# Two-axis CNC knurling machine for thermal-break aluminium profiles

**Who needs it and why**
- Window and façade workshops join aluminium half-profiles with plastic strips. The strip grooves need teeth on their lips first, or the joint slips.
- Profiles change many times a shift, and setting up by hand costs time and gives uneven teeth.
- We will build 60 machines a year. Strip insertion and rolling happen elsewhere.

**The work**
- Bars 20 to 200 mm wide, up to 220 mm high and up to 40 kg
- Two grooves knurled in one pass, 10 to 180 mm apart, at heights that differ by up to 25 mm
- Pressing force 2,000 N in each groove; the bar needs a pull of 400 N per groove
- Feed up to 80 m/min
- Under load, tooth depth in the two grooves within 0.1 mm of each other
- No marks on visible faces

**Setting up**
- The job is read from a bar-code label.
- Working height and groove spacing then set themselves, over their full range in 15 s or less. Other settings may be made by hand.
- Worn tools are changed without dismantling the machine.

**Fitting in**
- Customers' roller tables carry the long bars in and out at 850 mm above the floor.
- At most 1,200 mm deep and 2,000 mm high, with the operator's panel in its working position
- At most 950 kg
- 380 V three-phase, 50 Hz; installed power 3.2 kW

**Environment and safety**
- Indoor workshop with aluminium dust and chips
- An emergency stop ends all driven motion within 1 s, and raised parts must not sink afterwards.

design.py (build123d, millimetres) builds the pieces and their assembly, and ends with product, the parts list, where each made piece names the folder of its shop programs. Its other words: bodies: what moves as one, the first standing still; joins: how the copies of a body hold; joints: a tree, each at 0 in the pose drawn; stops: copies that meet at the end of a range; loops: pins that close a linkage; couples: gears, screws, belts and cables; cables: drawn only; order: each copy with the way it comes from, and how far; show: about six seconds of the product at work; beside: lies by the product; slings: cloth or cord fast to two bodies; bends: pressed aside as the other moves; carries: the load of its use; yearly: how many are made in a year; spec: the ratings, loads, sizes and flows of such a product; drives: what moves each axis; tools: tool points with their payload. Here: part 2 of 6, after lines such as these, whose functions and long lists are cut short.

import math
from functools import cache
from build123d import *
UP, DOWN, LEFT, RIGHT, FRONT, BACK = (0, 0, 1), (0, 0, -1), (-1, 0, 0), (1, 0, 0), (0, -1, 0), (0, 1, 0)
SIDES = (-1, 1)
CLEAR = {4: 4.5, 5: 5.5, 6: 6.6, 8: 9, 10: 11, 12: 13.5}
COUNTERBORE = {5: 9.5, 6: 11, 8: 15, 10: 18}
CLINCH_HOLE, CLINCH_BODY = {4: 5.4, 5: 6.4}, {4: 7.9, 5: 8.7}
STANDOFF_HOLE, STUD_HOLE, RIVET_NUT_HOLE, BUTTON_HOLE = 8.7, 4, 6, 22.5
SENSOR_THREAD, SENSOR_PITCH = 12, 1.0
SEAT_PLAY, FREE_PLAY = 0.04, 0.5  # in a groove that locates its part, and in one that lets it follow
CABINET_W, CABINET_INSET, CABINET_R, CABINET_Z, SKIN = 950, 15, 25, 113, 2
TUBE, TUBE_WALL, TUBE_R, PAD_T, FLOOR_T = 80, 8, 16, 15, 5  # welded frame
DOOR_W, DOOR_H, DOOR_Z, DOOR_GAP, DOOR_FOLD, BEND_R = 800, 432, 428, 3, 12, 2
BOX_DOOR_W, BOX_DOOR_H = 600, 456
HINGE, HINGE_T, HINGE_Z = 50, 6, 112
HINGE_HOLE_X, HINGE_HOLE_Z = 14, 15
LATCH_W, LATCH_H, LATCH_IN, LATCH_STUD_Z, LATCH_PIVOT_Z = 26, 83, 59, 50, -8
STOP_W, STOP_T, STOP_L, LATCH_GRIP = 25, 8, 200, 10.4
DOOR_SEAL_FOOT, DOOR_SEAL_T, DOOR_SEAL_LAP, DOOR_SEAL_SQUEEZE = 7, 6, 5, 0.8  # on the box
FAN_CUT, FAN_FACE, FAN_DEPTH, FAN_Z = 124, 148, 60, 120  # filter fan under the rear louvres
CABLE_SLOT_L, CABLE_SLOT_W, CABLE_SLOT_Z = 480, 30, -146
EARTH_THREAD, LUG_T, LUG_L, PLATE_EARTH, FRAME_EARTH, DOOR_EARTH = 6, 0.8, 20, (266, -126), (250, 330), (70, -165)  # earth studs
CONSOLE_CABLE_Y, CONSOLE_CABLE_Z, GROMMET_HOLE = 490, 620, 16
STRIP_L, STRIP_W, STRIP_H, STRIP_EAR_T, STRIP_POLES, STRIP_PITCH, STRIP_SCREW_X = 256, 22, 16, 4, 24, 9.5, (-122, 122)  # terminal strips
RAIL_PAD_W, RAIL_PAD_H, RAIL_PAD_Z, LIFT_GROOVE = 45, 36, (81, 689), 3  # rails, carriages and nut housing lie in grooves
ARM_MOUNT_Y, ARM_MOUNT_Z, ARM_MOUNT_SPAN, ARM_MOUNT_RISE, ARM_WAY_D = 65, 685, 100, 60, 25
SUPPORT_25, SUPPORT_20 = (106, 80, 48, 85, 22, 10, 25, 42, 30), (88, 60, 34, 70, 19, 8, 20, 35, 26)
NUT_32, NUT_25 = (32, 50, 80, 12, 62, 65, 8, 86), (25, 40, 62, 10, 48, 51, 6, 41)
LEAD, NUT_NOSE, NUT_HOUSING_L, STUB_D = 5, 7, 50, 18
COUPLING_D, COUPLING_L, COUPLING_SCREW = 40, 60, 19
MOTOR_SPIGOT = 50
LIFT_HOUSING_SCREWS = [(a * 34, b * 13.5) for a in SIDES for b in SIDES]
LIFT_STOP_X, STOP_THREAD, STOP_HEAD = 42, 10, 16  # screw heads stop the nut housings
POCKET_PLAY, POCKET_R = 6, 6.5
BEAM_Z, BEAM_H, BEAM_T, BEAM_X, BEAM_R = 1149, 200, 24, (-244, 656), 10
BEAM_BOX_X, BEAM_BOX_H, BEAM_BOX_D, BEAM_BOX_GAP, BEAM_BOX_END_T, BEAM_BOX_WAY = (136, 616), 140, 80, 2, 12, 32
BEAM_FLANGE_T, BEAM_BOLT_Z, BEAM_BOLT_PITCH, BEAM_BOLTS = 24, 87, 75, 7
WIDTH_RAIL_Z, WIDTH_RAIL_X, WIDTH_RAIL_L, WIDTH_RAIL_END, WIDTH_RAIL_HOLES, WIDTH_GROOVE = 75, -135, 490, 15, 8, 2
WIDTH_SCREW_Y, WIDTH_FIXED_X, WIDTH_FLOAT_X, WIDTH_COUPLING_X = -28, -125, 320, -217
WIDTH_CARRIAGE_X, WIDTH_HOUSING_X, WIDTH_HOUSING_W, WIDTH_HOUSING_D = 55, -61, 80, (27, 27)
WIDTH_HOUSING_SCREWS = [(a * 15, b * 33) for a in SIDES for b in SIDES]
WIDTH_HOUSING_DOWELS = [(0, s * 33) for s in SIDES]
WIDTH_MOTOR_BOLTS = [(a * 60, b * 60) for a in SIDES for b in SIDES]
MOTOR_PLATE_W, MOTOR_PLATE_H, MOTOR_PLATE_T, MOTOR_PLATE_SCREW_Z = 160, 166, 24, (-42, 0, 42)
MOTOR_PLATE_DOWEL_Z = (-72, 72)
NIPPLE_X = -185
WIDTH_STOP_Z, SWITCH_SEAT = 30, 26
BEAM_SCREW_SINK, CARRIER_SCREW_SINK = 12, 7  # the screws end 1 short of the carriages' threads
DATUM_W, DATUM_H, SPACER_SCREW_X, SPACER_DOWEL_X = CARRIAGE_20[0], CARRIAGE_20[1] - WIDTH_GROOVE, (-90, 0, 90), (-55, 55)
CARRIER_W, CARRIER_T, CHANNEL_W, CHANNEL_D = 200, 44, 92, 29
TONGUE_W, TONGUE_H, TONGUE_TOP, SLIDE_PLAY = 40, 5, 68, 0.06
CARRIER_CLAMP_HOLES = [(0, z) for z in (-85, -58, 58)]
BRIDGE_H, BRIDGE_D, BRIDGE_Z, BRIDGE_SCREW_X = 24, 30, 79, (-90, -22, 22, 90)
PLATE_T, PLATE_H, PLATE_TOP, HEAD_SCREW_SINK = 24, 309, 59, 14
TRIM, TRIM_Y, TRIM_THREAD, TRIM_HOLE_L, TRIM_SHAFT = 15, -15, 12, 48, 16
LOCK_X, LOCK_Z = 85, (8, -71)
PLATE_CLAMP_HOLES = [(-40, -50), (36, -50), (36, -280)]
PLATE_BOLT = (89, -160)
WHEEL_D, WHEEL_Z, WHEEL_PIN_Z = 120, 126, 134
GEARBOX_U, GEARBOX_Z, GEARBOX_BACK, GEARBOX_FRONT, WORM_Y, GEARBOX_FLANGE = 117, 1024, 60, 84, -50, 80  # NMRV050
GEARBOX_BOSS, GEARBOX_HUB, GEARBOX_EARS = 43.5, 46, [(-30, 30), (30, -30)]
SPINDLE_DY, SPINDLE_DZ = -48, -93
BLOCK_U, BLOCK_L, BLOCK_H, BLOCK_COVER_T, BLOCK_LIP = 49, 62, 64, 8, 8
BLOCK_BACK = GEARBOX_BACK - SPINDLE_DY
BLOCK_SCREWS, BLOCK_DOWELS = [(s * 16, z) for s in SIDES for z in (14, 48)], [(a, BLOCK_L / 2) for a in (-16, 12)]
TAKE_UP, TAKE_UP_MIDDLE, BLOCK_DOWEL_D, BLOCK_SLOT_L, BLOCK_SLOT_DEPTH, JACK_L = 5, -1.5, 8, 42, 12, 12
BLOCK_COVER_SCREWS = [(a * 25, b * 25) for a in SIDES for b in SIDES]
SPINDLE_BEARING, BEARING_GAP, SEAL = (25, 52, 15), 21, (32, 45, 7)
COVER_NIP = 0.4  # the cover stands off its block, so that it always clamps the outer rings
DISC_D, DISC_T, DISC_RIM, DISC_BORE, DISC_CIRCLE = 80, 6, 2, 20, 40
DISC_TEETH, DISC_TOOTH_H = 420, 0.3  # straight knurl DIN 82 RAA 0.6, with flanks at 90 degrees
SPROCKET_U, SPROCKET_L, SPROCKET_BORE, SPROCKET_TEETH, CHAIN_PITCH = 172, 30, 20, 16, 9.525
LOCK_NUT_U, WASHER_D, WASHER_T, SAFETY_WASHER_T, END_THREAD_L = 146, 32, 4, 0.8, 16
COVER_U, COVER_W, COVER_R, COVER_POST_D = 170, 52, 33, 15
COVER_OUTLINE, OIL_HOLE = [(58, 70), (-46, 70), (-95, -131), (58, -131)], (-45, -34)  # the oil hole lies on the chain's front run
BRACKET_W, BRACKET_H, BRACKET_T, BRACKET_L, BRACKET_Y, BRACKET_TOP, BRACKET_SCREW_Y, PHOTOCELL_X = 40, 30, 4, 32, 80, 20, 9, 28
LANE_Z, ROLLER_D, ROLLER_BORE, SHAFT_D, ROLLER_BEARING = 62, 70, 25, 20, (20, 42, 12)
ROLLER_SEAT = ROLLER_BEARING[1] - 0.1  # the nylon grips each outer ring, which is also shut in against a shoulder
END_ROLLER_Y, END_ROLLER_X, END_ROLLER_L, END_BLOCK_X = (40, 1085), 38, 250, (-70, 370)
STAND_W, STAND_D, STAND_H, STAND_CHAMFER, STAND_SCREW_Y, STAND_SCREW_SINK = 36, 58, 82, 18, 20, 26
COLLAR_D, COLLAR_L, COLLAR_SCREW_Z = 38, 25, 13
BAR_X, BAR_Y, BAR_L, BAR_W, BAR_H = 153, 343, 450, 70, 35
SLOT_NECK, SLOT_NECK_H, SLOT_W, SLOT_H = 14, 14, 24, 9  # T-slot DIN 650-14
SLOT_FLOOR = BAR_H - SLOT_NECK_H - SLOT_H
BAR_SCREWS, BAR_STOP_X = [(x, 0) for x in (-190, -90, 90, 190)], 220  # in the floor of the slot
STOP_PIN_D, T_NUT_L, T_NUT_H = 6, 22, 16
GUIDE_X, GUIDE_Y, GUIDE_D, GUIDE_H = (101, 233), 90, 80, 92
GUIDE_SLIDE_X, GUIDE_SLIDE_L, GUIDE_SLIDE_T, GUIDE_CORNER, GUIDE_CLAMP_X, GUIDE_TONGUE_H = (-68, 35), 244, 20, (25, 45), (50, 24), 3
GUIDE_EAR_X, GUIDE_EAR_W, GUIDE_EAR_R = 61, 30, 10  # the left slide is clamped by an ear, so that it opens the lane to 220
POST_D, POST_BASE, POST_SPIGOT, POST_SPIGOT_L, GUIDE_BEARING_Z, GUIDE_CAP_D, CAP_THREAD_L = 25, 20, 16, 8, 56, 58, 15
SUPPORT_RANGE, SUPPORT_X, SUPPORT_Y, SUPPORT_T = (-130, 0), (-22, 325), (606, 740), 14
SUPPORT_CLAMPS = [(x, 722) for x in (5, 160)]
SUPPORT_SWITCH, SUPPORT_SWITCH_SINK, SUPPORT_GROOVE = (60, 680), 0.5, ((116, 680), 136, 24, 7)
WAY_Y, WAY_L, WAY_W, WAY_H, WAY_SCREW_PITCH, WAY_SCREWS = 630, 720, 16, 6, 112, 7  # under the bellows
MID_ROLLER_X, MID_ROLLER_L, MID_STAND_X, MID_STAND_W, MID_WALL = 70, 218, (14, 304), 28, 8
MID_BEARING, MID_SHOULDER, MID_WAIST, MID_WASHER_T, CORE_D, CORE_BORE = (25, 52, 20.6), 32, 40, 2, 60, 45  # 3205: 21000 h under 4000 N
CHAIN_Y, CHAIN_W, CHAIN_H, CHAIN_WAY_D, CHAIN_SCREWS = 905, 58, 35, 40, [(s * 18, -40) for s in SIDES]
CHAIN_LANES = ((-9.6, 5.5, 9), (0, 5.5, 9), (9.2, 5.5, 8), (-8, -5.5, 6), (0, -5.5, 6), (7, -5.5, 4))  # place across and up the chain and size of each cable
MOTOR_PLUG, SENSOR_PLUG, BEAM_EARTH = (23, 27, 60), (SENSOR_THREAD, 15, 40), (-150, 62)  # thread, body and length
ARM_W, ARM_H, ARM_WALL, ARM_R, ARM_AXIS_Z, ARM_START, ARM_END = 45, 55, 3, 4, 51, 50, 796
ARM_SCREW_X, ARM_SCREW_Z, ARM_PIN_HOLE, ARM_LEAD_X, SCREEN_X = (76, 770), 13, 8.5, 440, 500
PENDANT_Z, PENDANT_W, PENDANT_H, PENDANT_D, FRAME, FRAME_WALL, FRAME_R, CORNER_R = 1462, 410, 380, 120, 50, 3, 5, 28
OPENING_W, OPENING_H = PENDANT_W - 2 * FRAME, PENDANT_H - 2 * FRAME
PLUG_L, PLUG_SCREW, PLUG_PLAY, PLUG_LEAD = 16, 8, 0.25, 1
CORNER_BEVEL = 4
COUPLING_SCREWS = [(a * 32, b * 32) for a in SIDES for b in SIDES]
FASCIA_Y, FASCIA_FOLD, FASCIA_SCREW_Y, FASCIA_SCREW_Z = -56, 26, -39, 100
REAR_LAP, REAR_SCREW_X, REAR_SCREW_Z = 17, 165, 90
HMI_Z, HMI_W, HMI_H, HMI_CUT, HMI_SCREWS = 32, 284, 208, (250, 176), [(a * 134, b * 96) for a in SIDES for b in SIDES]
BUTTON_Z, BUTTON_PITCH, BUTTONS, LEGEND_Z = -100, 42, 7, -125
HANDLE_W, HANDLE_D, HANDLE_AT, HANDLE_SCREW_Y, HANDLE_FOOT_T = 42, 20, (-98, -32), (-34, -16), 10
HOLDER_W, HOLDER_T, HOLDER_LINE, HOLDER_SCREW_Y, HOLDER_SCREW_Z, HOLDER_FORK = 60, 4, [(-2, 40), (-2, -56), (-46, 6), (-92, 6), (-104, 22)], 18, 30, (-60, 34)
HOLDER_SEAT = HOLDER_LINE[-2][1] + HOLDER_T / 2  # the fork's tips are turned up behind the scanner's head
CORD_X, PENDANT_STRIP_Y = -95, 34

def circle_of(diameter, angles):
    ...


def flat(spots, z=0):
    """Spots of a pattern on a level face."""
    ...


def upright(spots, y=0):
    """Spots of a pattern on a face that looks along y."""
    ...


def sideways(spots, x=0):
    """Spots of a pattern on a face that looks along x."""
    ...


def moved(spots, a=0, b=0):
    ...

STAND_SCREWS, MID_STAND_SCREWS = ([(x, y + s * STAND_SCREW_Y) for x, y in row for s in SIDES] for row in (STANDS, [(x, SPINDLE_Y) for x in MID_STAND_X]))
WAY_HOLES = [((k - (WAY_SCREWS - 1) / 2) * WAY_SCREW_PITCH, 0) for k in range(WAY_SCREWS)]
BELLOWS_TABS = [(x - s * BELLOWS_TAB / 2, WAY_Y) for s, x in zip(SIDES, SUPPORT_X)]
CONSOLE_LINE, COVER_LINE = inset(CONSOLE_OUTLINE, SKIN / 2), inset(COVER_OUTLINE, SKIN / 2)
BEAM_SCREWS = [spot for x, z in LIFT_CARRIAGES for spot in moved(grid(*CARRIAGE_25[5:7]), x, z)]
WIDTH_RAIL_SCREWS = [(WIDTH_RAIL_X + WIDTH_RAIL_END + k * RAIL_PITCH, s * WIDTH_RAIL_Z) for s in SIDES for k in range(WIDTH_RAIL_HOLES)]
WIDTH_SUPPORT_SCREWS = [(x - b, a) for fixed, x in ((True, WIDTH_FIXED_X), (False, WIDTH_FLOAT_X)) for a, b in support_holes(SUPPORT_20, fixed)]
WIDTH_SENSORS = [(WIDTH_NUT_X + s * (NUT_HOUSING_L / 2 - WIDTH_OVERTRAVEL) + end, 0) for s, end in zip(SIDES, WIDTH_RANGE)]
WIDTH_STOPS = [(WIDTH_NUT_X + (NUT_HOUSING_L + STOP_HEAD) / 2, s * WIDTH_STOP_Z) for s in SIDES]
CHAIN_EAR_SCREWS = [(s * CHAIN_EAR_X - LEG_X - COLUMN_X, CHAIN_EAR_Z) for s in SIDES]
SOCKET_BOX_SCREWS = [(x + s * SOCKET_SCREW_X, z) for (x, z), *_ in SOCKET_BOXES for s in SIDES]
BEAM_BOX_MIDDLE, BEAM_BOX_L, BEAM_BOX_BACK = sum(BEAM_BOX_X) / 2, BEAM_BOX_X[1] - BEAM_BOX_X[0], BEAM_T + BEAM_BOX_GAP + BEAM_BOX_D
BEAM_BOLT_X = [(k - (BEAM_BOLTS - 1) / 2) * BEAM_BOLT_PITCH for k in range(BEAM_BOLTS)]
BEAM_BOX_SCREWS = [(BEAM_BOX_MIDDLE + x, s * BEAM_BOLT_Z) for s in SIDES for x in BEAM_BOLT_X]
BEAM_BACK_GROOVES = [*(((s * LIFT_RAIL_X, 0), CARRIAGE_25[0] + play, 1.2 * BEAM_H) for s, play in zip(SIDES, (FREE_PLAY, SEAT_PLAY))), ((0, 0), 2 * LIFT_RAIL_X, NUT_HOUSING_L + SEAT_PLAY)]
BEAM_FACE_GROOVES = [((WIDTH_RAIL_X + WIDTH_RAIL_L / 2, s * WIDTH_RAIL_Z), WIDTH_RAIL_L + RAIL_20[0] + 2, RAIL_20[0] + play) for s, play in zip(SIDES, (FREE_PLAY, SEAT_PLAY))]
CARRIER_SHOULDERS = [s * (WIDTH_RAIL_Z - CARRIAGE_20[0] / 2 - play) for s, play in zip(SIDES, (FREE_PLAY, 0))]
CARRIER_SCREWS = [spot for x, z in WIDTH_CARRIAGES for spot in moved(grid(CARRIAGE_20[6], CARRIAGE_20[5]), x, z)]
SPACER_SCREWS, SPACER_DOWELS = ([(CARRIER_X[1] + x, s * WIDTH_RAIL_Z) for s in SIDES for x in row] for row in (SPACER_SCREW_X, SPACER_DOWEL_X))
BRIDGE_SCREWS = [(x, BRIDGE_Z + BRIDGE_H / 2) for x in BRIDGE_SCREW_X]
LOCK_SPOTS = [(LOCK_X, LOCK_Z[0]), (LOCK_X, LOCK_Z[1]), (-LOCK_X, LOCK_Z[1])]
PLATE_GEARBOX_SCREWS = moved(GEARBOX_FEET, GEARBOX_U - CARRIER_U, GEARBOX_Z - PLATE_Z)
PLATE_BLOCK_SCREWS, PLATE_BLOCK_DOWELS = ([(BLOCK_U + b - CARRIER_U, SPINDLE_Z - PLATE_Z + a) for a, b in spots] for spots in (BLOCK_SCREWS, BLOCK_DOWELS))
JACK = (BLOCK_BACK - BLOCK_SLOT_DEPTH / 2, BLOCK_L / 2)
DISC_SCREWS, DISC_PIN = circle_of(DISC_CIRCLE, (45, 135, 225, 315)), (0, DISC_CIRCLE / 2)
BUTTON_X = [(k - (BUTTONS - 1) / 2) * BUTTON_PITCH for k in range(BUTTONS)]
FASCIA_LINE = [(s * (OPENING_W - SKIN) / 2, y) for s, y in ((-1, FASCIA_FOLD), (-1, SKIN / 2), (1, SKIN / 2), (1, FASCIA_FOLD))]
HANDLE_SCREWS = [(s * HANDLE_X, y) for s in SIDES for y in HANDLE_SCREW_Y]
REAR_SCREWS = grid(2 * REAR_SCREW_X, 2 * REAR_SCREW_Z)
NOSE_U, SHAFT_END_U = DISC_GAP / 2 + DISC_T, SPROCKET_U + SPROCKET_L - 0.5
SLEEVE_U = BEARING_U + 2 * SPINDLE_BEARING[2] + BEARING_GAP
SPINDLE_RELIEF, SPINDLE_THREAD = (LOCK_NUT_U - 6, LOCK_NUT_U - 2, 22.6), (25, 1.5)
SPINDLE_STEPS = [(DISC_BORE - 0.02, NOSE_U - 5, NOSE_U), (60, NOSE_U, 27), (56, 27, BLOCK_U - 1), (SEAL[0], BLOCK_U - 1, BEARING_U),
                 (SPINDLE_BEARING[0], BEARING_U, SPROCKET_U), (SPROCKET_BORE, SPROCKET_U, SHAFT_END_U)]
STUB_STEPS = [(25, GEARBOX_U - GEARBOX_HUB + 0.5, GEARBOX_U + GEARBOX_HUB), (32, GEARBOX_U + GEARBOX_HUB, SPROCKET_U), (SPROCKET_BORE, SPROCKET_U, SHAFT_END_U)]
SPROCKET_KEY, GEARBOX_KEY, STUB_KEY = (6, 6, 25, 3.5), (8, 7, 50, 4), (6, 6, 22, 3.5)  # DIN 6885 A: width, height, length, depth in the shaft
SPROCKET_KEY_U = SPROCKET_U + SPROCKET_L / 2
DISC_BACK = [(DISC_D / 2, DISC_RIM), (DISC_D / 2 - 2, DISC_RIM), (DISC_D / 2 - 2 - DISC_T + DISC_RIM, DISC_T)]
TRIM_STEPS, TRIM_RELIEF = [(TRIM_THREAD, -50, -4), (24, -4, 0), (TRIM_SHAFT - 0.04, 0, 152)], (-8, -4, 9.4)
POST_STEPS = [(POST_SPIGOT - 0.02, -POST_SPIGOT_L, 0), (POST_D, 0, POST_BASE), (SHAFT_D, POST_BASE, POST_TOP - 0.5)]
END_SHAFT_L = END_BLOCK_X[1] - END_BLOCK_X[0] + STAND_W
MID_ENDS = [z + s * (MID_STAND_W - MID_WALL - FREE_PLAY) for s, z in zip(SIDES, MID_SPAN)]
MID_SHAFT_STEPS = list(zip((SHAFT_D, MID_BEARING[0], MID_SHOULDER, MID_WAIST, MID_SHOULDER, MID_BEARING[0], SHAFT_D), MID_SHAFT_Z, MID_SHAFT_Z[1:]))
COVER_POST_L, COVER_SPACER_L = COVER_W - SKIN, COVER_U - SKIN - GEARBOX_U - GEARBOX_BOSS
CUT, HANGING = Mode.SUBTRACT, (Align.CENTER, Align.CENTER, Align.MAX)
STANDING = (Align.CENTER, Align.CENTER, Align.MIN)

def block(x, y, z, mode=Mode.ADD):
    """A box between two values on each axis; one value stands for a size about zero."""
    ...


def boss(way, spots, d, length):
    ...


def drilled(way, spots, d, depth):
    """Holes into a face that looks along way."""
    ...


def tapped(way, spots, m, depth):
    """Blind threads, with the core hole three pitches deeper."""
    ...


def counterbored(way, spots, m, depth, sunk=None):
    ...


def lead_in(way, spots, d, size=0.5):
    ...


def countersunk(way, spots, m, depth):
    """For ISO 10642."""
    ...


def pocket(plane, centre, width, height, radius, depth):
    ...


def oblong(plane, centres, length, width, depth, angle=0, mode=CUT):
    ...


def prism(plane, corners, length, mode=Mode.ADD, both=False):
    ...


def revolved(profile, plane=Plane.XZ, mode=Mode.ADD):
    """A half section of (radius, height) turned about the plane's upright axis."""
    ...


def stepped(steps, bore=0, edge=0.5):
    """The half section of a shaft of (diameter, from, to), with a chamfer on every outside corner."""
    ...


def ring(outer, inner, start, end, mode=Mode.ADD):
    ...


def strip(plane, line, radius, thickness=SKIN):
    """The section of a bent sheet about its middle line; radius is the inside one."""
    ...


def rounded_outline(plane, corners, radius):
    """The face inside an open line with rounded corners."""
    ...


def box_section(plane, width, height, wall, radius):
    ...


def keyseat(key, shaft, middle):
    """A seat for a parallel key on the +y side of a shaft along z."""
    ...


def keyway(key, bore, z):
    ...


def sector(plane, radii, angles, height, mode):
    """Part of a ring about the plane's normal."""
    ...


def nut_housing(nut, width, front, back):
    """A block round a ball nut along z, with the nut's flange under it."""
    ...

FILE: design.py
def make_width_nut_housing():
    with BuildPart() as housing:
        add(nut_housing(NUT_25, WIDTH_HOUSING_W, *WIDTH_HOUSING_D))
        tapped(FRONT, upright([(z, x) for x, z in WIDTH_HOUSING_SCREWS], -WIDTH_HOUSING_D[0]), 6, 14)
        drilled(FRONT, upright([(z, x) for x, z in WIDTH_HOUSING_DOWELS], -WIDTH_HOUSING_D[0]), 6, 10)
    return housing.part


def make_coupling():
    with BuildPart() as coupling:
        revolved(stepped([(COUPLING_D, -COUPLING_L / 2, COUPLING_L / 2)], STUB_D, 1))
        for way in (UP, DOWN):
            lead_in(way, [(0, 0, way[2] * COUPLING_L / 2)], STUB_D)
        keyway(STUB_KEY, STUB_D, COUPLING_L)
        drilled(FRONT, [(0, -COUPLING_D / 2, s * COUPLING_SCREW) for s in SIDES], 6, COUPLING_D / 2)
    return coupling.part


# Beam


def make_beam():
    width, _, centre, _, _, m, _, long, short = SUPPORT_20
    with BuildPart() as beam:
        with BuildSketch(Plane.XZ):
            with Locations((sum(BEAM_X) / 2, 0)):
                RectangleRounded(BEAM_X[1] - BEAM_X[0], BEAM_H, BEAM_R)
        extrude(amount=-BEAM_T)
        for middle, length in ((WIDTH_FIXED_X - long / 2, long), (WIDTH_FLOAT_X + short / 2, short)):
            pocket(Plane.XZ, (middle, 0), length + POCKET_PLAY, width + POCKET_PLAY, POCKET_R, centre + WIDTH_SCREW_Y)
        for middle, length, across in BEAM_FACE_GROOVES:
            oblong(Plane.XZ, [middle], length, across, WIDTH_GROOVE)
        for middle, length, across in [*BEAM_BACK_GROOVES, (WIDTH_SENSORS[1], SWITCH_SEAT, SWITCH_SEAT)]:
            pocket(Plane.XZ.offset(LIFT_GROOVE - BEAM_T), middle, length, across, POCKET_R, LIFT_GROOVE)
        counterbored(FRONT, upright(BEAM_SCREWS), 6, BEAM_T, BEAM_SCREW_SINK)
        counterbored(FRONT, upright(LIFT_HOUSING_SCREWS), 8, BEAM_T)
        tapped(FRONT, upright(WIDTH_RAIL_SCREWS, WIDTH_GROOVE), 5, 13)
        drilled(FRONT, upright(WIDTH_SUPPORT_SCREWS + SPACER_SCREWS), m, BEAM_T)
        drilled(FRONT, upright(SPACER_DOWELS), 8, BEAM_T)
        drilled(FRONT, upright(WIDTH_SENSORS), SENSOR_THREAD, BEAM_T)
        drilled(FRONT, upright(WIDTH_STOPS), STOP_THREAD, BEAM_T)
        tapped(LEFT, [(BEAM_X[0], BEAM_T / 2, z) for z in MOTOR_PLATE_SCREW_Z], 8, 18)
        drilled(LEFT, [(BEAM_X[0], BEAM_T / 2, z) for z in MOTOR_PLATE_DOWEL_Z], 8, 14)
        tapped(BACK, upright(CHAIN_EAR_SCREWS, BEAM_T), 5, 11)
        tapped(BACK, upright([BEAM_EARTH], BEAM_T), EARTH_THREAD, 11)
        tapped(BACK, upright(BEAM_BOX_SCREWS, BEAM_T), 8, 14)
        tapped(UP, [(NIPPLE_X, BEAM_T / 2, BEAM_H / 2)], 6, 8)
    return beam.part


def make_beam_tube():
    """About the middle of its section, in the beam's x."""
    with BuildPart() as tube:
        extrude(box_section(Plane.YZ.offset(BEAM_BOX_MIDDLE), BEAM_BOX_D, BEAM_BOX_H, TUBE_WALL, TUBE_R), BEAM_BOX_L / 2 - BEAM_BOX_END_T, both=True)
        drilled(BACK, upright(WIDTH_SENSORS[1:], BEAM_BOX_D / 2), BEAM_BOX_WAY, BEAM_BOX_D)  # a socket reaches the limit switch; weld vent
        drilled(BACK, upright(SOCKET_BOX_SCREWS, BEAM_BOX_D / 2), 5, TUBE_WALL)
    return tube.part


def make_beam_tube_end():
    with BuildPart() as end:
        with BuildSketch(Plane.YZ):
            RectangleRounded(BEAM_BOX_D, BEAM_BOX_H, TUBE_R)
        extrude(amount=BEAM_BOX_END_T / 2, both=True)
    return end.part


def make_beam_flange():
    with BuildPart() as flange:
        block(BEAM_BOX_L, (0, BEAM_FLANGE_T), (BEAM_BOX_H / 2, BEAM_H / 2))
        drilled(FRONT, [(x, 0, BEAM_BOLT_Z) for x in BEAM_BOLT_X], CLEAR[8], BEAM_FLANGE_T)
    return flange.part


def make_motor_plate():
    with BuildPart() as plate:
        block(MOTOR_PLATE_W, MOTOR_PLATE_H, (0, MOTOR_PLATE_T))
        drilled(UP, [(0, 0, MOTOR_PLATE_T)], MOTOR_SPIGOT, MOTOR_PLATE_T)
        lead_in(UP, [(0, 0, MOTOR_PLATE_T)], MOTOR_SPIGOT)
        counterbored(UP, [(BEAM_T / 2 - WIDTH_SCREW_Y, z, MOTOR_PLATE_T) for z in MOTOR_PLATE_SCREW_Z], 8, MOTOR_PLATE_T)
        drilled(UP, [(BEAM_T / 2 - WIDTH_SCREW_Y, z, MOTOR_PLATE_T) for z in MOTOR_PLATE_DOWEL_Z], 8, MOTOR_PLATE_T)
        drilled(UP, flat(WIDTH_MOTOR_BOLTS, MOTOR_PLATE_T), 8, MOTOR_PLATE_T)
    return plate.part


def make_datum_spacer():
    with BuildPart() as spacer:
        block(CARRIER_W, (-DATUM_H, 0), DATUM_W)
        counterbored(FRONT, [(x, -DATUM_H, 0) for x in SPACER_SCREW_X], 8, DATUM_H)
        drilled(FRONT, [(x, -DATUM_H, 0) for x in SPACER_DOWEL_X], 8, DATUM_H)
        tapped(FRONT, [(x, -DATUM_H, z - WIDTH_RAIL_Z) for x, z in CARRIER_SCREWS if z > 0], 5, 10)
    return spacer.part


# Heads


def make_carrier():
    with BuildPart() as carrier:
        block(CARRIER_W, (-CARRIER_T, 0), BEAM_H)
        block(CARRIER_W, (-CHANNEL_D, 0), CHANNEL_W, CUT)
        for s, shoulder in zip(SIDES, CARRIER_SHOULDERS):
            block(CARRIER_W, (-WIDTH_GROOVE, 0), (shoulder, s * BEAM_H / 2), CUT)
        block(TONGUE_W - SLIDE_PLAY, (-CARRIER_T - TONGUE_H, -CARRIER_T), (-BEAM_H / 2, TONGUE_TOP))
        counterbored(FRONT, upright(CARRIER_SCREWS, -CARRIER_T), 5, CARRIER_T, CARRIER_SCREW_SINK)
        counterbored(FRONT, upright(moved(WIDTH_HOUSING_SCREWS, WIDTH_HOUSING_X), -CARRIER_T), 6, CARRIER_T)
        drilled(FRONT, upright(moved(WIDTH_HOUSING_DOWELS, WIDTH_HOUSING_X), -CARRIER_T), 6, CARRIER_T)
        drilled(FRONT, [(s * LOCK_X, -CARRIER_T, LOCK_Z[0]) for s in SIDES], 8, CARRIER_T)
        tapped(FRONT, [(s * LOCK_X, -CARRIER_T, LOCK_Z[1]) for s in SIDES], 8, 18)
        tapped(FRONT, upright(BRIDGE_SCREWS, -CARRIER_T), 6, 14)
        drilled(BACK, upright(CARRIER_CLAMP_HOLES), CLEAR[6], CARRIER_T + TONGUE_H)
    return carrier.part


def make_bridge():
    with BuildPart() as bridge:
        block(CARRIER_W, (-BRIDGE_D, 0), (0, BRIDGE_H))
        drilled(UP, [(0, TRIM_Y, BRIDGE_H)], TRIM_SHAFT, BRIDGE_H)
        counterbored(FRONT, [(x, -BRIDGE_D, BRIDGE_H / 2) for x in BRIDGE_SCREW_X], 6, BRIDGE_D)
    return bridge.part


def make_right_head_plate():
    with BuildPart() as plate:
        block(CARRIER_W, (-PLATE_T, 0), (-PLATE_H, 0))
        block(TONGUE_W, (-TONGUE_H - 0.5, 0), (-PLATE_H, 0), CUT)
        oblong(Plane.XZ.offset(PLATE_T), moved(LOCK_SPOTS, 0, -PLATE_TOP), 2 * TRIM + 8, CLEAR[8], PLATE_T, 90)
        counterbored(BACK, upright(PLATE_GEARBOX_SCREWS), 8, PLATE_T, HEAD_SCREW_SINK)
        for width, depth in ((CLEAR[8], PLATE_T), (COUNTERBORE[8], HEAD_SCREW_SINK)):
            oblong(Plane.XZ.offset(depth), moved(PLATE_BLOCK_SCREWS, 0, TAKE_UP_MIDDLE), width + TAKE_UP, width, depth, 90)
        drilled(BACK, upright(PLATE_BLOCK_DOWELS), BLOCK_DOWEL_D, PLATE_T)
        drilled(BACK, upright(PLATE_CLAMP_HOLES), CLEAR[6], PLATE_T)
        tapped(UP, [(0, TRIM_Y, 0)], TRIM_THREAD, TRIM_HOLE_L)
        tapped(FRONT, upright([PLATE_BOLT], -PLATE_T), 5, 14)
    return plate.part


def make_left_head_plate():
    with BuildPart() as plate:
        add(mirror(make_right_head_plate(), Plane.YZ, mode=Mode.PRIVATE))
    return plate.part


def make_trim_screw():
    with BuildPart() as screw:
        revolved(stepped(TRIM_STEPS, edge=1))
        ring(TRIM_THREAD + 1, TRIM_RELIEF[2], *TRIM_RELIEF[:2], CUT)
        drilled(FRONT, [(0, -TRIM_SHAFT / 2, WHEEL_PIN_Z)], 5, TRIM_SHAFT)
    return screw.part


def make_spindle_block():
    with BuildPart() as housing:
        block(BLOCK_H, (-BLOCK_H / 2, BLOCK_BACK), (0, BLOCK_L))
        drilled(UP, [(0, 0, BLOCK_L)], SEAL[1], BLOCK_L)
        drilled(UP, [(0, 0, BLOCK_L)], SPINDLE_BEARING[1], BLOCK_L - BLOCK_LIP)
        lead_in(UP, [(0, 0, BLOCK_L)], SPINDLE_BEARING[1])
        lead_in(DOWN, [(0, 0, 0)], SEAL[1])
        tapped(UP, flat(BLOCK_COVER_SCREWS, BLOCK_L), 5, 12)
        tapped(DOWN, [(0, BRACKET_Y + s * BRACKET_SCREW_Y, 0) for s in SIDES], 4, 8)
        tapped(BACK, upright(BLOCK_SCREWS, BLOCK_BACK), 8, 18)
        oblong(Plane.XZ.offset(BLOCK_SLOT_DEPTH - BLOCK_BACK), [(0, BLOCK_L / 2)], BLOCK_SLOT_L, BLOCK_DOWEL_D + SEAT_PLAY, BLOCK_SLOT_DEPTH)
        drilled(RIGHT, [(BLOCK_H / 2, *JACK)], 6, BLOCK_H)  # from both sides, so that one block serves both heads
    return housing.part


def make_bearing_cover():
    spigot = BLOCK_U + BLOCK_L + COVER_NIP - SLEEVE_U
    with BuildPart() as cover:
        block(BLOCK_H, BLOCK_H, (0, BLOCK_COVER_T))
        boss(DOWN, [(0, 0, 0)], SPINDLE_BEARING[1] - 0.04, spigot)
        drilled(UP, [(0, 0, BLOCK_COVER_T)], SEAL[1], BLOCK_COVER_T + spigot)
        lead_in(UP, [(0, 0, BLOCK_COVER_T)], SEAL[1])
        countersunk(UP, flat(BLOCK_COVER_SCREWS, BLOCK_COVER_T), 5, BLOCK_COVER_T)
    return cover.part


def make_spindle():
    with BuildPart() as spindle:
        revolved(stepped(SPINDLE_STEPS))
        ring(SPINDLE_THREAD[0] + 1, SPINDLE_RELIEF[2], *SPINDLE_RELIEF[:2], CUT)
        keyseat(SPROCKET_KEY, SPROCKET_BORE, SPROCKET_KEY_U)
        tapped(UP, [(0, 0, SHAFT_END_U)], 8, END_THREAD_L)
        tapped(DOWN, flat(DISC_SCREWS, NOSE_U), 5, 12)
        drilled(DOWN, flat([DISC_PIN], NOSE_U), 5, 10)
    return spindle.part


def make_stub_shaft():
    with BuildPart() as shaft:
        revolved(stepped(STUB_STEPS))
        keyseat(GEARBOX_KEY, STUB_STEPS[0][0], GEARBOX_U)
        keyseat(SPROCKET_KEY, SPROCKET_BORE, SPROCKET_KEY_U)
        tapped(UP, [(0, 0, SHAFT_END_U)], 8, END_THREAD_L)
        tapped(DOWN, [(0, 0, STUB_STEPS[0][1])], 8, END_THREAD_L)
    return shaft.part


def bush(outer, inner, length):
    with BuildPart() as part:
        revolved(stepped([(outer, 0, length)], inner))
    return part.part


def make_inner_spacer():
    return bush(SEAL[0], SPINDLE_BEARING[0] + 0.1, BEARING_GAP)


def make_outer_spacer():
    return bush(SPINDLE_BEARING[1] - 0.1, SEAL[1], BEARING_GAP)


def make_seal_sleeve():
    return bush(SEAL[0], SPINDLE_BEARING[0] + 0.1, LOCK_NUT_U - SLEEVE_U)


def make_end_washer():
    return bush(WASHER_D, CLEAR[8], WASHER_T)


def make_knurling_disc():
    teeth = [circle_of(DISC_D - 2 * DISC_TOOTH_H * (k % 2), [k * 180 / DISC_TEETH])[0] for k in range(2 * DISC_TEETH)]
    with BuildPart() as disc:
        prism(Plane.XY, teeth, DISC_RIM)
        revolved([(0, DISC_RIM), *DISC_BACK[1:], (0, DISC_T)])
        drilled(DOWN, [(0, 0, 0)], DISC_BORE, DISC_T)
        lead_in(UP, [(0, 0, DISC_T)], DISC_BORE)
        countersunk(DOWN, flat(DISC_SCREWS), 5, DISC_T)
        drilled(DOWN, flat([DISC_PIN]), 5.2, DISC_T)
    return disc.part


def make_cover_band():
    with BuildPart() as band:
        extrude(strip(Plane.YZ, COVER_LINE, COVER_R - SKIN), (COVER_W - SKIN) / 2, both=True)
    return band.part


def cover_plate():
    with BuildPart() as plate:
        extrude(rounded_outline(Plane.YZ, COVER_OUTLINE, COVER_R), SKIN / 2, both=True)
        drilled(RIGHT, sideways(GEARBOX_EARS, SKIN / 2), CLEAR[8], SKIN)
    return plate.part

def make_cover_side():
    with BuildPart() as side:
        add(cover_plate())
        drilled(RIGHT, sideways([OIL_HOLE], SKIN / 2), GROMMET_HOLE, SKIN)
    return side.part


def make_cover_back():
    with BuildPart() as back:
        add(cover_plate())
        drilled(RIGHT, [(SKIN / 2, 0, 0)], STUB_STEPS[1][0] + 4, SKIN)
        oblong(Plane.YZ.offset(SKIN / 2), [(SPINDLE_DY, SPINDLE_DZ + TAKE_UP_MIDDLE)], SPINDLE_THREAD[0] + 5 + TAKE_UP, SPINDLE_THREAD[0] + 5, SKIN, 90)
    return back.part


def distance_tube(length):
    with BuildPart() as tube:
        ring(COVER_POST_D, CLEAR[8], 0, length)
    return tube.part


def make_cover_post():
    return distance_tube(COVER_POST_L)


def make_cover_spacer():
    return distance_tube(COVER_SPACER_L)


def make_sensor_bracket():
    with BuildPart() as bracket:
        block((0, BRACKET_W), BRACKET_L, (-BRACKET_T, 0))
        block((0, BRACKET_T), BRACKET_L, (-BRACKET_H, 0))
        drilled(UP, [(PHOTOCELL_X, 0, 0)], SENSOR_THREAD + 0.5, BRACKET_T)
        drilled(LEFT, [(0, s * BRACKET_SCREW_Y, -BRACKET_TOP) for s in SIDES], CLEAR[4], BRACKET_T)
    return bracket.part


# Roller lane


def stand(width, foot):
    """A stand whose foot is so far above the table, with the shaft's clamp bolt on top."""
    with BuildPart() as part:
        block(width, STAND_D, (foot, STAND_H))
        chamfer(part.edges().filter_by(Axis.X).group_by(Axis.Z)[-1], STAND_CHAMFER)
        counterbored(UP, [(0, s * STAND_SCREW_Y, STAND_H) for s in SIDES], 8, STAND_H, STAND_SCREW_SINK)
        drilled(UP, [(0, 0, STAND_H)], 5, STAND_H - LANE_Z)
    return part.part


def make_roller_stand():
    with BuildPart() as part:
        add(stand(STAND_W, 0))
        drilled(RIGHT, [(STAND_W / 2, 0, LANE_Z)], SHAFT_D, STAND_W)
    return part.part


def make_mid_stand():
    seat = [(MID_STAND_W / 2, 0, LANE_Z)]
    with BuildPart() as part:
        add(stand(MID_STAND_W, SUPPORT_T))
        drilled(RIGHT, seat, CLEAR[8], MID_STAND_W)
        drilled(RIGHT, seat, SHAFT_D, MID_STAND_W - MID_WALL)
    return part.part


def make_support_base():
    """About the middle line of its way."""
    travel = SUPPORT_RANGE[1] - SUPPORT_RANGE[0]
    with BuildPart() as base:
        block(SUPPORT_X, [y - WAY_Y for y in SUPPORT_Y], (0, SUPPORT_T))
        block(SUPPORT_X, WAY_W + SLIDE_PLAY, (0, WAY_H + FREE_PLAY), CUT)
        oblong(Plane.XY, moved(SUPPORT_GROOVE[:1], 0, -WAY_Y), *SUPPORT_GROOVE[1:3], -SUPPORT_GROOVE[3])  # from below
        oblong(Plane.XY.offset(SUPPORT_T), moved(SUPPORT_CLAMPS, travel / 2, -WAY_Y), travel + 10, CLEAR[10], SUPPORT_T)
        drilled(UP, flat(moved(MID_STAND_SCREWS, 0, -WAY_Y), SUPPORT_T), 8, SUPPORT_T)
        drilled(UP, flat(moved(BELLOWS_TABS, 0, -WAY_Y), SUPPORT_T), 6, SUPPORT_T)
    return base.part


def make_support_way():
    with BuildPart() as way:
        block(WAY_L, WAY_W, (0, WAY_H))
        countersunk(UP, flat(WAY_HOLES, WAY_H), 5, WAY_H)
    return way.part


def make_end_shaft():
    return bush(SHAFT_D, 0, END_SHAFT_L)


def make_mid_shaft():
    with BuildPart() as shaft:
        revolved(stepped(MID_SHAFT_STEPS))
        for way, z in zip((DOWN, UP), MID_ENDS):
            tapped(way, [(0, 0, z)], 8, END_THREAD_L)
    return shaft.part


def make_end_roller():
    _, outer, depth = ROLLER_BEARING
    with BuildPart() as roller:
        revolved(stepped([(ROLLER_D, 0, END_ROLLER_L)], ROLLER_BORE, 2))
        for way, z in ((DOWN, 0), (UP, END_ROLLER_L)):
            drilled(way, [(0, 0, z)], ROLLER_SEAT, depth)
            drilled(way, [(0, 0, z)], outer - 6, depth + 2)
            lead_in(way, [(0, 0, z)], ROLLER_SEAT)
    return roller.part


def make_mid_roller():
    """The nylon tyre; it is pressed warm over the core's knurl, which holds it when it swells."""
    with BuildPart() as tyre:
        revolved(stepped([(ROLLER_D, 0, MID_ROLLER_L)], CORE_D - 0.1, 2))
        for way, z in ((DOWN, 0), (UP, MID_ROLLER_L)):
            lead_in(way, [(0, 0, z)], CORE_D - 0.1)
    return tyre.part


def make_mid_core():
    _, outer, depth = MID_BEARING
    with BuildPart() as core:
        revolved(stepped([(CORE_D, 0, MID_ROLLER_L)], CORE_BORE, 1))
        for way, z in ((DOWN, 0), (UP, MID_ROLLER_L)):
            drilled(way, [(0, 0, z)], outer - 0.02, depth)  # N7: the outer rings turn under the load
            lead_in(way, [(0, 0, z)], outer - 0.02)
    return core.part


def make_mid_washer():
    with BuildPart() as washer:
        ring(MID_SHOULDER, MID_BEARING[0] + 0.3, 0, MID_WASHER_T)
    return washer.part


def set_collar(shaft):
    with BuildPart() as collar:
        revolved(stepped([(shaft + 6, 0, 1.5), (COLLAR_D, 1.5, COLLAR_L)], shaft + 0.05))
        drilled(BACK, [(0, COLLAR_D / 2, COLLAR_SCREW_Z)], 5, COLLAR_D / 2)
    return collar.part


def make_collar():
    return set_collar(SHAFT_D)


def make_mid_collar():
    return set_collar(MID_BEARING[0])


def make_guide_bar():
    with BuildPart() as bar:
        block(BAR_L, BAR_W, (0, BAR_H))
        block(BAR_L, SLOT_NECK, (BAR_H - SLOT_NECK_H, BAR_H), CUT)
        block(BAR_L, SLOT_W, (SLOT_FLOOR, SLOT_FLOOR + SLOT_H), CUT)
        counterbored(UP, flat(BAR_SCREWS, SLOT_FLOOR), 6, SLOT_FLOOR)
        drilled(DOWN, [(s * BAR_STOP_X, 0, 0) for s in SIDES], STOP_PIN_D, SLOT_FLOOR)
    return bar.part


def guide_slide(clamp, nose):
    """nose: where its tongue ends toward the lane; beyond the plate's edge an ear carries it."""
    (outer, inner), half, (dx, dy) = GUIDE_SLIDE_X, GUIDE_SLIDE_L / 2, GUIDE_CORNER
    posts = [(0, s * GUIDE_Y, GUIDE_SLIDE_T) for s in SIDES]
    with BuildPart() as slide:
        with BuildSketch():
            Polygon((inner, -half), (inner, half), (outer + dx, half), (outer, half - dy), (outer, dy - half), (outer + dx, -half), align=None)
            if nose > inner:
                Rectangle(nose, GUIDE_EAR_W, align=(Align.MIN, Align.CENTER))
                fillet([v for v in vertices() if v.X == inner and abs(v.Y) < GUIDE_EAR_W], GUIDE_EAR_R)
        extrude(amount=GUIDE_SLIDE_T)
        block((outer, nose), SLOT_NECK - SLIDE_PLAY, (-GUIDE_TONGUE_H, 0))
        drilled(UP, posts + [(clamp, 0, GUIDE_SLIDE_T)], CLEAR[10], GUIDE_SLIDE_T + GUIDE_TONGUE_H)
        drilled(UP, posts, POST_SPIGOT, POST_SPIGOT_L + 1)
    return slide.part


def make_left_guide_slide():
    return guide_slide(GUIDE_CLAMP_X[0], GUIDE_EAR_X)


def make_guide_slide():
    return guide_slide(GUIDE_CLAMP_X[1], GUIDE_SLIDE_X[1])


def make_guide_post():
    with BuildPart() as post:
        revolved(stepped(POST_STEPS, CLEAR[10]))
    return post.part


def make_guide_spacer():
    """Its thicker middle keeps it centred in the roller until the post goes through."""
    length, nose = GUIDE_BEARING_Z - ROLLER_BEARING[2], 3
    with BuildPart() as spacer:
        revolved(stepped([(POST_D, 0, nose), (ROLLER_BEARING[1] - 7, nose, length - nose), (POST_D, length - nose, length)], SHAFT_D + 0.2))
    return spacer.part


def make_guide_roller():
    _, outer, depth = ROLLER_BEARING
    with BuildPart() as roller:
        revolved(stepped([(GUIDE_D, 0, GUIDE_H)], outer - 6, 2))
        drilled(DOWN, [(0, 0, 0)], ROLLER_SEAT, depth)
        lead_in(DOWN, [(0, 0, 0)], ROLLER_SEAT)
        drilled(UP, [(0, 0, GUIDE_H)], ROLLER_SEAT, GUIDE_H - GUIDE_BEARING_Z)
        drilled(UP, [(0, 0, GUIDE_H)], GUIDE_CAP_D + 2, 5)
        lead_in(UP, [(0, 0, GUIDE_H - 5)], ROLLER_SEAT)
    return roller.part


def make_guide_cap():
    stem, rim, crown = 20, 23.5, 29
    with BuildPart() as cap:
        with BuildSketch(Plane.XZ):
            with BuildLine():
                Polyline((0, crown), (0, 0), (POST_D / 2 - 0.5, 0), (POST_D / 2, 0.5), (POST_D / 2, stem), (GUIDE_CAP_D / 2, stem), (GUIDE_CAP_D / 2, rim))
                TangentArc((0, crown), (GUIDE_CAP_D / 2, rim), tangent=(1, 0))
            make_face()
        revolve(axis=Axis.Z)
        tapped(DOWN, [(0, 0, 0)], 10, CAP_THREAD_L)
    return cap.part


# Pendant arm and pendant


def make_arm_tube():
    with BuildPart() as tube:
        extrude(box_section(Plane.YZ.offset(ARM_START), ARM_W, ARM_H, ARM_WALL, ARM_R), ARM_END - ARM_START)
        drilled(UP, [(ARM_LEAD_X, 0, ARM_H / 2)], GROMMET_HOLE, ARM_WALL)
        drilled(BACK, [(x, ARM_W / 2, s * ARM_SCREW_Z) for x in ARM_SCREW_X for s in SIDES], ARM_PIN_HOLE, ARM_WALL)
    return tube.part


def frame_tube(length):
    """A length of the pendant's frame along x, with a screw hole for the corner at each end."""
    with BuildPart() as tube:
        extrude(box_section(Plane.YZ, PENDANT_D, FRAME, FRAME_WALL, FRAME_R), length / 2, both=True)
        drilled(BACK, [(s * (length / 2 - PLUG_SCREW), PENDANT_D / 2, 0) for s in SIDES], CLEAR[4], FRAME_WALL)
    return tube.part


def make_pendant_top():
    with BuildPart() as top:
        add(frame_tube(OPENING_W))
        drilled(UP, flat(COUPLING_SCREWS, FRAME / 2), CLEAR[6], FRAME_WALL)
        drilled(DOWN, flat(COUPLING_SCREWS, -FRAME / 2), COUNTERBORE[6], FRAME_WALL)  # the screws' heads pass the inner wall
        drilled(UP, [(0, 0, FRAME / 2)], ARM_WAY_D, FRAME)
    return top.part


def make_pendant_bottom():
    with BuildPart() as bottom:
        add(frame_tube(OPENING_W))
        drilled(DOWN, flat(HANDLE_SCREWS, -FRAME / 2), CLEAR[5], FRAME_WALL)
        drilled(UP, flat(HANDLE_SCREWS, FRAME / 2), COUNTERBORE[5], FRAME_WALL)  # the screws' heads pass the inner wall
        drilled(UP, [(x, PENDANT_STRIP_Y, FRAME / 2) for x in STRIP_SCREW_X], RIVET_NUT_HOLE, FRAME_WALL)
        drilled(UP, [(CORD_X, 0, FRAME / 2)], GROMMET_HOLE, FRAME)
    return bottom.part


def make_pendant_right():
    """Its +z face looks outward."""
    with BuildPart() as side:
        add(frame_tube(OPENING_H))
        drilled(DOWN, [(s * FASCIA_SCREW_Z, FASCIA_SCREW_Y, -FRAME / 2) for s in SIDES], RIVET_NUT_HOLE, FRAME_WALL)
        drilled(BACK, [(s * REAR_SCREW_Z, PENDANT_D / 2, REAR_SCREW_X - (PENDANT_W - FRAME) / 2) for s in SIDES], RIVET_NUT_HOLE, FRAME_WALL)
    return side.part


def make_pendant_left():
    with BuildPart() as side:
        add(make_pendant_right())
        drilled(UP, [(HOLDER_SCREW_Z, s * HOLDER_SCREW_Y, FRAME / 2) for s in SIDES], RIVET_NUT_HOLE, FRAME_WALL)
    return side.part


def make_pendant_corner():
    """The top right one: its plugs point to -x and -z."""
    plug = FRAME - 2 * (FRAME_WALL + PLUG_PLAY)
    deep = PENDANT_D - FRAME + plug
    with BuildPart() as corner:
        block(FRAME, PENDANT_D, FRAME)
        fillet(corner.edges().filter_by(Axis.Y).group_by(Axis.X)[-1].sort_by(Axis.Z)[-1], CORNER_R)
        outside = [e for f in corner.faces().filter_by(Plane.XZ) for e in f.edges() if min(e.center().X, e.center().Z) > 1 - FRAME / 2]
        chamfer(outside, CORNER_BEVEL)
        for way in (LEFT, DOWN):
            with BuildSketch(Plane(Vector(way) * (FRAME / 2), BACK, way)):
                RectangleRounded(deep, plug, FRAME_R - FRAME_WALL)
            extrude(amount=PLUG_L)
            chamfer(corner.faces().sort_by(Axis((0, 0, 0), way))[-1].edges(), PLUG_LEAD)
            tapped(BACK, [Vector(way) * (FRAME / 2 + PLUG_SCREW) + Vector(0, deep / 2, 0)], 4, 11)
    return corner.part


def make_fascia():
    with BuildPart() as fascia:
        extrude(strip(Plane.XY, FASCIA_LINE, BEND_R), OPENING_H / 2 - 0.5, both=True)
        pocket(Plane.XZ, (0, HMI_Z), *HMI_CUT, 2, SKIN)
        drilled(FRONT, upright(moved(HMI_SCREWS, 0, HMI_Z)), CLEAR[4], SKIN)
        drilled(FRONT, [(x, 0, BUTTON_Z) for x in BUTTON_X], BUTTON_HOLE, SKIN)
        drilled(RIGHT, [(OPENING_W / 2, FASCIA_SCREW_Y - FASCIA_Y, s * FASCIA_SCREW_Z) for s in SIDES], CLEAR[4], OPENING_W)
    return fascia.part


def make_pendant_back():
    with BuildPart() as back:
        with BuildSketch(Plane.XZ):
            RectangleRounded(OPENING_W + 2 * REAR_LAP, OPENING_H + 2 * REAR_LAP, 5)
        extrude(amount=-SKIN)
        drilled(FRONT, upright(REAR_SCREWS), CLEAR[4], SKIN)
    return back.part


def make_handle_bracket():
    (y, z), radius = HANDLE_AT, HANDLE_D / 2 + 5
    with BuildPart() as bracket:
        with BuildSketch(Plane.YZ):
            with BuildLine():
                FilletPolyline((y, z - radius), (y + 22, z - radius), (-48, -HANDLE_FOOT_T), (-6, -HANDLE_FOOT_T), radius=10)
                Polyline((-6, -HANDLE_FOOT_T), (-6, 0), (-66, 0), (y, z + radius))
                ThreePointArc((y, z + radius), (y - radius, z), (y, z - radius))
            make_face()
            fillet(vertices().sort_by_distance((y, z + radius))[0], 10)
            with Locations(HANDLE_AT):
                Circle(HANDLE_D / 2, mode=CUT)
        extrude(amount=HANDLE_W / 2, both=True)
        drilled(UP, [(0, hole, 0) for hole in HANDLE_SCREW_Y], 5, HANDLE_FOOT_T)
        drilled(DOWN, [(0, y, z - radius)], 5, radius)
    return bracket.part


def make_handle_bar():
    return bush(HANDLE_D, 0, OPENING_W)


def make_scanner_holder():
    (end, top), (root, width) = HOLDER_LINE[-1], HOLDER_FORK
    with BuildPart() as holder:
        extrude(strip(Plane.XZ, HOLDER_LINE, HOLDER_T, HOLDER_T), HOLDER_W / 2, both=True)
        pocket(Plane.XY.offset(top + HOLDER_T), (end, 0), 2 * (root - end), width, 8, top - HOLDER_SEAT + 2 * HOLDER_T)
        drilled(RIGHT, [(0, s * HOLDER_SCREW_Y, HOLDER_SCREW_Z) for s in SIDES], CLEAR[4], HOLDER_T)
    return holder.part


# Standard parts


def hexagon(across, z, depth, mode=Mode.ADD):
    with BuildSketch(Plane.XY.offset(z)) as outline:
        RegularPolygon(across / 2, 6, major_radius=False)
    extrude(outline.sketch, depth, mode=mode)


def shank(m, length):
    tip = min(0.12 * m, 0.6)
    return [(0, -length), (m / 2 - tip, -length), (m / 2, tip - length)]


@cache
def make_cap_screw(m, length):
    head, key = {4: (7, 3), 5: (8.5, 4), 6: (10, 5), 8: (13, 6), 10: (16, 8), 12: (18, 10)}[m]
    with BuildPart() as screw:
        revolved([*shank(m, length), (m / 2, 0), (head / 2, 0), (head / 2, 0.9 * m), (head / 2 - 0.1 * m, m), (0, m)])
        hexagon(key, m, -0.55 * m, CUT)
    return screw.part


@cache
def make_button_screw(m, length):
    head, key = 1.9 * m if m < 6 else 1.75 * m, {4: 2.5, 5: 3, 6: 4, 8: 5}[m]
    with BuildPart() as screw:
        revolved([*shank(m, length), (m / 2, 0), (head / 2, 0), (head / 2, 0.08 * m), (0.45 * head, 0.22 * m), (0.34 * head, 0.42 * m), (0.24 * head, 0.55 * m), (0, 0.55 * m)])
        hexagon(key, 0.55 * m, -0.33 * m, CUT)
    return screw.part


@cache
def make_countersunk_screw(m, length):
    with BuildPart() as screw:
        revolved([*shank(m, length), (m / 2, -0.62 * m), (1.12 * m, 0), (0, 0)])
        hexagon({5: 3, 10: 6}[m], 0, -0.44 * m, CUT)
    return screw.part


@cache
def make_set_screw(m, length):
    with BuildPart() as screw:
        revolved([*shank(m, length), (m / 2, 0), (0, 0)])
        hexagon(m / 2, 0, -0.4 * length, CUT)
    return screw.part


@cache
def make_hexagon_bolt():
    with BuildPart() as bolt:
        revolved([*shank(5, 12), (2.5, 0), (0, 0)])
        hexagon(8, 0, 3.5)
    return bolt.part


@cache
def make_nut(m, across, height):
    with BuildPart() as nut:
        hexagon(across, 0, height)
        drilled(DOWN, [(0, 0, 0)], m, height)
    return nut.part


@cache
def make_nylon_nut():
    """ISO 7040, M8."""
    with BuildPart() as nut:
        hexagon(13, 0, 6.8)
        revolved([(0, 6.8), (6.1, 6.8), (6.1, 8.3), (5.2, 9.2), (0, 9.2)])
        drilled(DOWN, [(0, 0, 0)], 8, 9.2)
    return nut.part


@cache
def make_ring(outer, inner, height):
    """A washer, bearing ring, seal or ring nut."""
    with BuildPart() as part:
        ring(outer, inner, 0, height)
    return part.part


@cache
def make_dowel(d, length):
    with BuildPart() as pin:
        revolved(stepped([(d, 0, length)], edge=d / 10))
    return pin.part


@cache
def make_clinch_nut(m):
    with BuildPart() as nut:
        ring(CLINCH_BODY[m], m, 0, 2)
        ring(CLINCH_HOLE[m], m, -0.9, 0)
    return nut.part


@cache
def make_rivet_nut():
    """Flush with the wall, and upset behind it."""
    with BuildPart() as nut:
        ring(RIVET_NUT_HOLE, 4, -9, 0)
    return nut.part


@cache
def make_key(key):
    """Lies in a seat whose floor is y = 0."""
    with BuildPart() as part:
        oblong(Plane((0, key[1], 0), UP, BACK), [(0, 0)], key[2], key[0], key[1], mode=Mode.ADD)
    return part.part


@cache
def make_lock_nut(outer, inner, height):
    with BuildPart() as nut:
        revolved(stepped([(outer, 0, height)], inner, 1))
        with PolarLocations(outer / 2, 4):
            Box(4, 5, height, align=STANDING, mode=CUT)
    return nut.part


@cache
def make_grommet(hole, bore, wall=SKIN):
    with BuildPart() as grommet:
        revolved([(bore / 2, 2), (hole / 2 + 1, 2), (hole / 2 + 2, 0), (hole / 2, 0), (hole / 2, -wall), (hole / 2 + 0.6, -wall), (hole / 2 - 0.5, -wall - 2), (bore / 2, -wall - 2)])
    return grommet.part


def make_cable_grip():
    with BuildPart() as grip:
        add(make_grommet(CHAIN_WAY_D, 0, TUBE_WALL))
        for x, up_the_chain, d in CHAIN_LANES:
            drilled(UP, [(x, -up_the_chain, 2)], d, TUBE_WALL + 4)
    return grip.part


def make_filter_fan():
    """Its grille lies on the wall's outside, at z = 0; the mat and the rotor are left out."""
    with BuildPart() as fan:
        block(FAN_FACE, FAN_FACE, (0, 6))
        chamfer(fan.edges().group_by(Axis.Z)[-1], 3)
        block(FAN_CUT - 0.4, FAN_CUT - 0.4, (-FAN_DEPTH, 0))
        for s in SIDES:
            prism(Plane.XZ, [(s * (FAN_CUT / 2 - 1), -SKIN), (s * (FAN_CUT / 2 + 0.6), -SKIN), (s * (FAN_CUT / 2 - 1), -SKIN - 8)], 10, both=True)
        drilled(UP, [(0, 0, 0)], 116, FAN_DEPTH)
        for k in range(-4, 5):
            block(FAN_CUT - 8, (13 * k - 4.5, 13 * k + 4.5), (0, 6), CUT)
    return fan.part


def make_edge_guard():
    with BuildPart() as guard:
        for top, depth, more in ((2, 2, 6), (0, SKIN, 0), (-SKIN, 2, 1.2)):
            oblong(Plane.XY.offset(top), [(0, 0)], CABLE_SLOT_L + more, CABLE_SLOT_W + more, depth, mode=Mode.ADD)
        oblong(Plane.XY.offset(2), [(0, 0)], CABLE_SLOT_L - 4, CABLE_SLOT_W - 4, SKIN + 4)
    return guard.part


@cache
def make_gland(m, bores):
    """bores: the place along x and the size of each hole in its seal."""
    with BuildPart() as gland:
        revolved([(0, -8), (m / 2, -8), (m / 2, 5.5), (m / 2 + 2.5, 5.5), (m / 2 + 2.5, 19), (m / 2 - 0.5, 25), (0, 25)])
        hexagon(m + 3, 0, 3.5)
        for x, bore in bores:
            drilled(UP, [(x, 0, 25)], bore, 33)
    return gland.part


@cache
def make_levelling_foot():
    with BuildPart() as foot:
        revolved([(0, 0), (34, 0), (34, 7), (30, 14), (14, 32), (8, 32), (8, 150), (0, 150)])
        hexagon(22, 32, 12)
    return foot.part


def make_t_nut():
    """DIN 508 for a slot of 14; z = 0 on its shoulders."""
    with BuildPart() as nut:
        block(T_NUT_L, T_NUT_L, (-T_NUT_H / 2, 0))
        block(T_NUT_L, SLOT_NECK - 0.3, (0, T_NUT_H / 2))
        drilled(UP, [(0, 0, T_NUT_H / 2)], 10, T_NUT_H)
    return nut.part


def make_door_seal():
    """About the middle of the box's opening; its foot is stuck on behind the wall, and its lip presses on the door's edges."""
    wide, high, deep = BOX_DOOR_W / 2 + DOOR_GAP / 2, BOX_DOOR_H / 2 + DOOR_GAP, (SKIN, SKIN + DOOR_SEAL_T)
    edge, fold = wide - DOOR_GAP, high - DOOR_GAP - SKIN - BEND_R
    with BuildPart() as seal:
        block(2 * (wide + DOOR_SEAL_FOOT), deep, 2 * (high + DOOR_SEAL_FOOT))
        block(2 * edge, deep, BOX_DOOR_H - DOOR_SEAL_SQUEEZE, CUT)
        for s in SIDES:
            block((s * edge, s * (edge - DOOR_SEAL_LAP)), (SKIN - DOOR_SEAL_SQUEEZE, deep[1]), 2 * fold)
        block((0, BOX_DOOR_W), (0, deep[1]), STOP_L, CUT)  # it butts against the door stop
    return seal.part


@cache
def make_grease_nipple():
    """DIN 71412 A, M6."""
    with BuildPart() as nipple:
        revolved([*shank(6, 5.5), (3, 3), (2.4, 5), (2.4, 6.5), (3.25, 8), (2.2, 10.5), (0, 10.5)])
        hexagon(7, 0, 3)
    return nipple.part


@cache
def make_hinge_leaf(side):
    """side -1: the leaf on the cabinet, with the pin; 1: the leaf on the door."""
    ends, middle = [(-HINGE / 2, -9), (9, HINGE / 2)], [(-8.8, 8.8)]
    with BuildPart() as leaf:
        block((side * 0.5, side * HINGE / 2), (-HINGE_T, 0), HINGE)
        fillet(leaf.edges().filter_by(Axis.Y).group_by(Axis.X)[0 if side < 0 else -1], 4)
        for low, high in (middle if side < 0 else ends):
            drilled(UP, [(0, -HINGE_T, high + 0.2)], 2 * HINGE_T + 0.6, high - low + 0.4)
        for low, high in (ends if side < 0 else middle):
            boss(UP, [(0, -HINGE_T, low)], 2 * HINGE_T - 0.6, high - low)
        if side < 0:
            boss(UP, [(0, -HINGE_T, -9)], 5, 18)
        else:
            drilled(UP, [(0, -HINGE_T, 9)], 5.1, 18)
        countersunk(FRONT, [(side * HINGE_HOLE_X, -HINGE_T, s * HINGE_HOLE_Z) for s in SIDES], 5, HINGE_T)
    return leaf.part


LATCH_AXIS = Plane((0, LATCH_GRIP, LATCH_PIVOT_Z), RIGHT, FRONT)


@cache
def make_latch_case():
    with BuildPart() as case:
        block(LATCH_W, (-4, LATCH_GRIP - 0.05), LATCH_H)
        fillet(case.edges().filter_by(Axis.Y), 2)
        block(LATCH_W + 8, (SKIN, 2 * SKIN), 2 * LATCH_STUD_Z + 14)
        pocket(Plane.XZ.offset(4), (0, 20), 18, 30, 2, 2.5)
        drilled(FRONT, [(0, -4, LATCH_PIVOT_Z)], 14.1, 15)
        sector(LATCH_AXIS, (7, 10.2), (-15, 105), 4.1, CUT)
        drilled(FRONT, [(0, SKIN, s * LATCH_STUD_Z) for s in SIDES], CLEAR[4], SKIN)
    return case.part


@cache
def make_latch_cam():
    with BuildPart() as cam:
        boss(BACK, [(0, -4.05, LATCH_PIVOT_Z)], 14, 15)
        boss(FRONT, [(0, -4.05, LATCH_PIVOT_Z)], 17, 1.5)
        block(12, (-10, -5), (LATCH_PIVOT_Z - 2, LATCH_PIVOT_Z + 2))
        sector(LATCH_AXIS, (6, 10), (-15, 15), 4, Mode.ADD)
        oblong(Plane.XZ.offset(-LATCH_GRIP), [(28, LATCH_PIVOT_Z)], 76, 20, 2.5, mode=Mode.ADD)
        for s in SIDES:  # ramps draw the door in
            prism(Plane.YZ.offset(30), [(LATCH_GRIP, LATCH_PIVOT_Z + s * 4), (LATCH_GRIP, LATCH_PIVOT_Z + s * 10), (LATCH_GRIP + 1.6, LATCH_PIVOT_Z + s * 10)], 36, CUT)
    return cam.part


# Guides, ball screws and gearmotors; each runs along its z and stands on +y


def rail_section(width, height, play=0):
    side = [(width / 2, 0), (width / 2, 0.3 * height), (0.36 * width, 0.42 * height), (0.36 * width, 0.6 * height), (width / 2, 0.72 * height), (width / 2, 0.92 * height), (0.43 * width, height + play)]
    return [(x + play, -y) for x, y in side] + [(-x - play, -y) for x, y in side[::-1]]
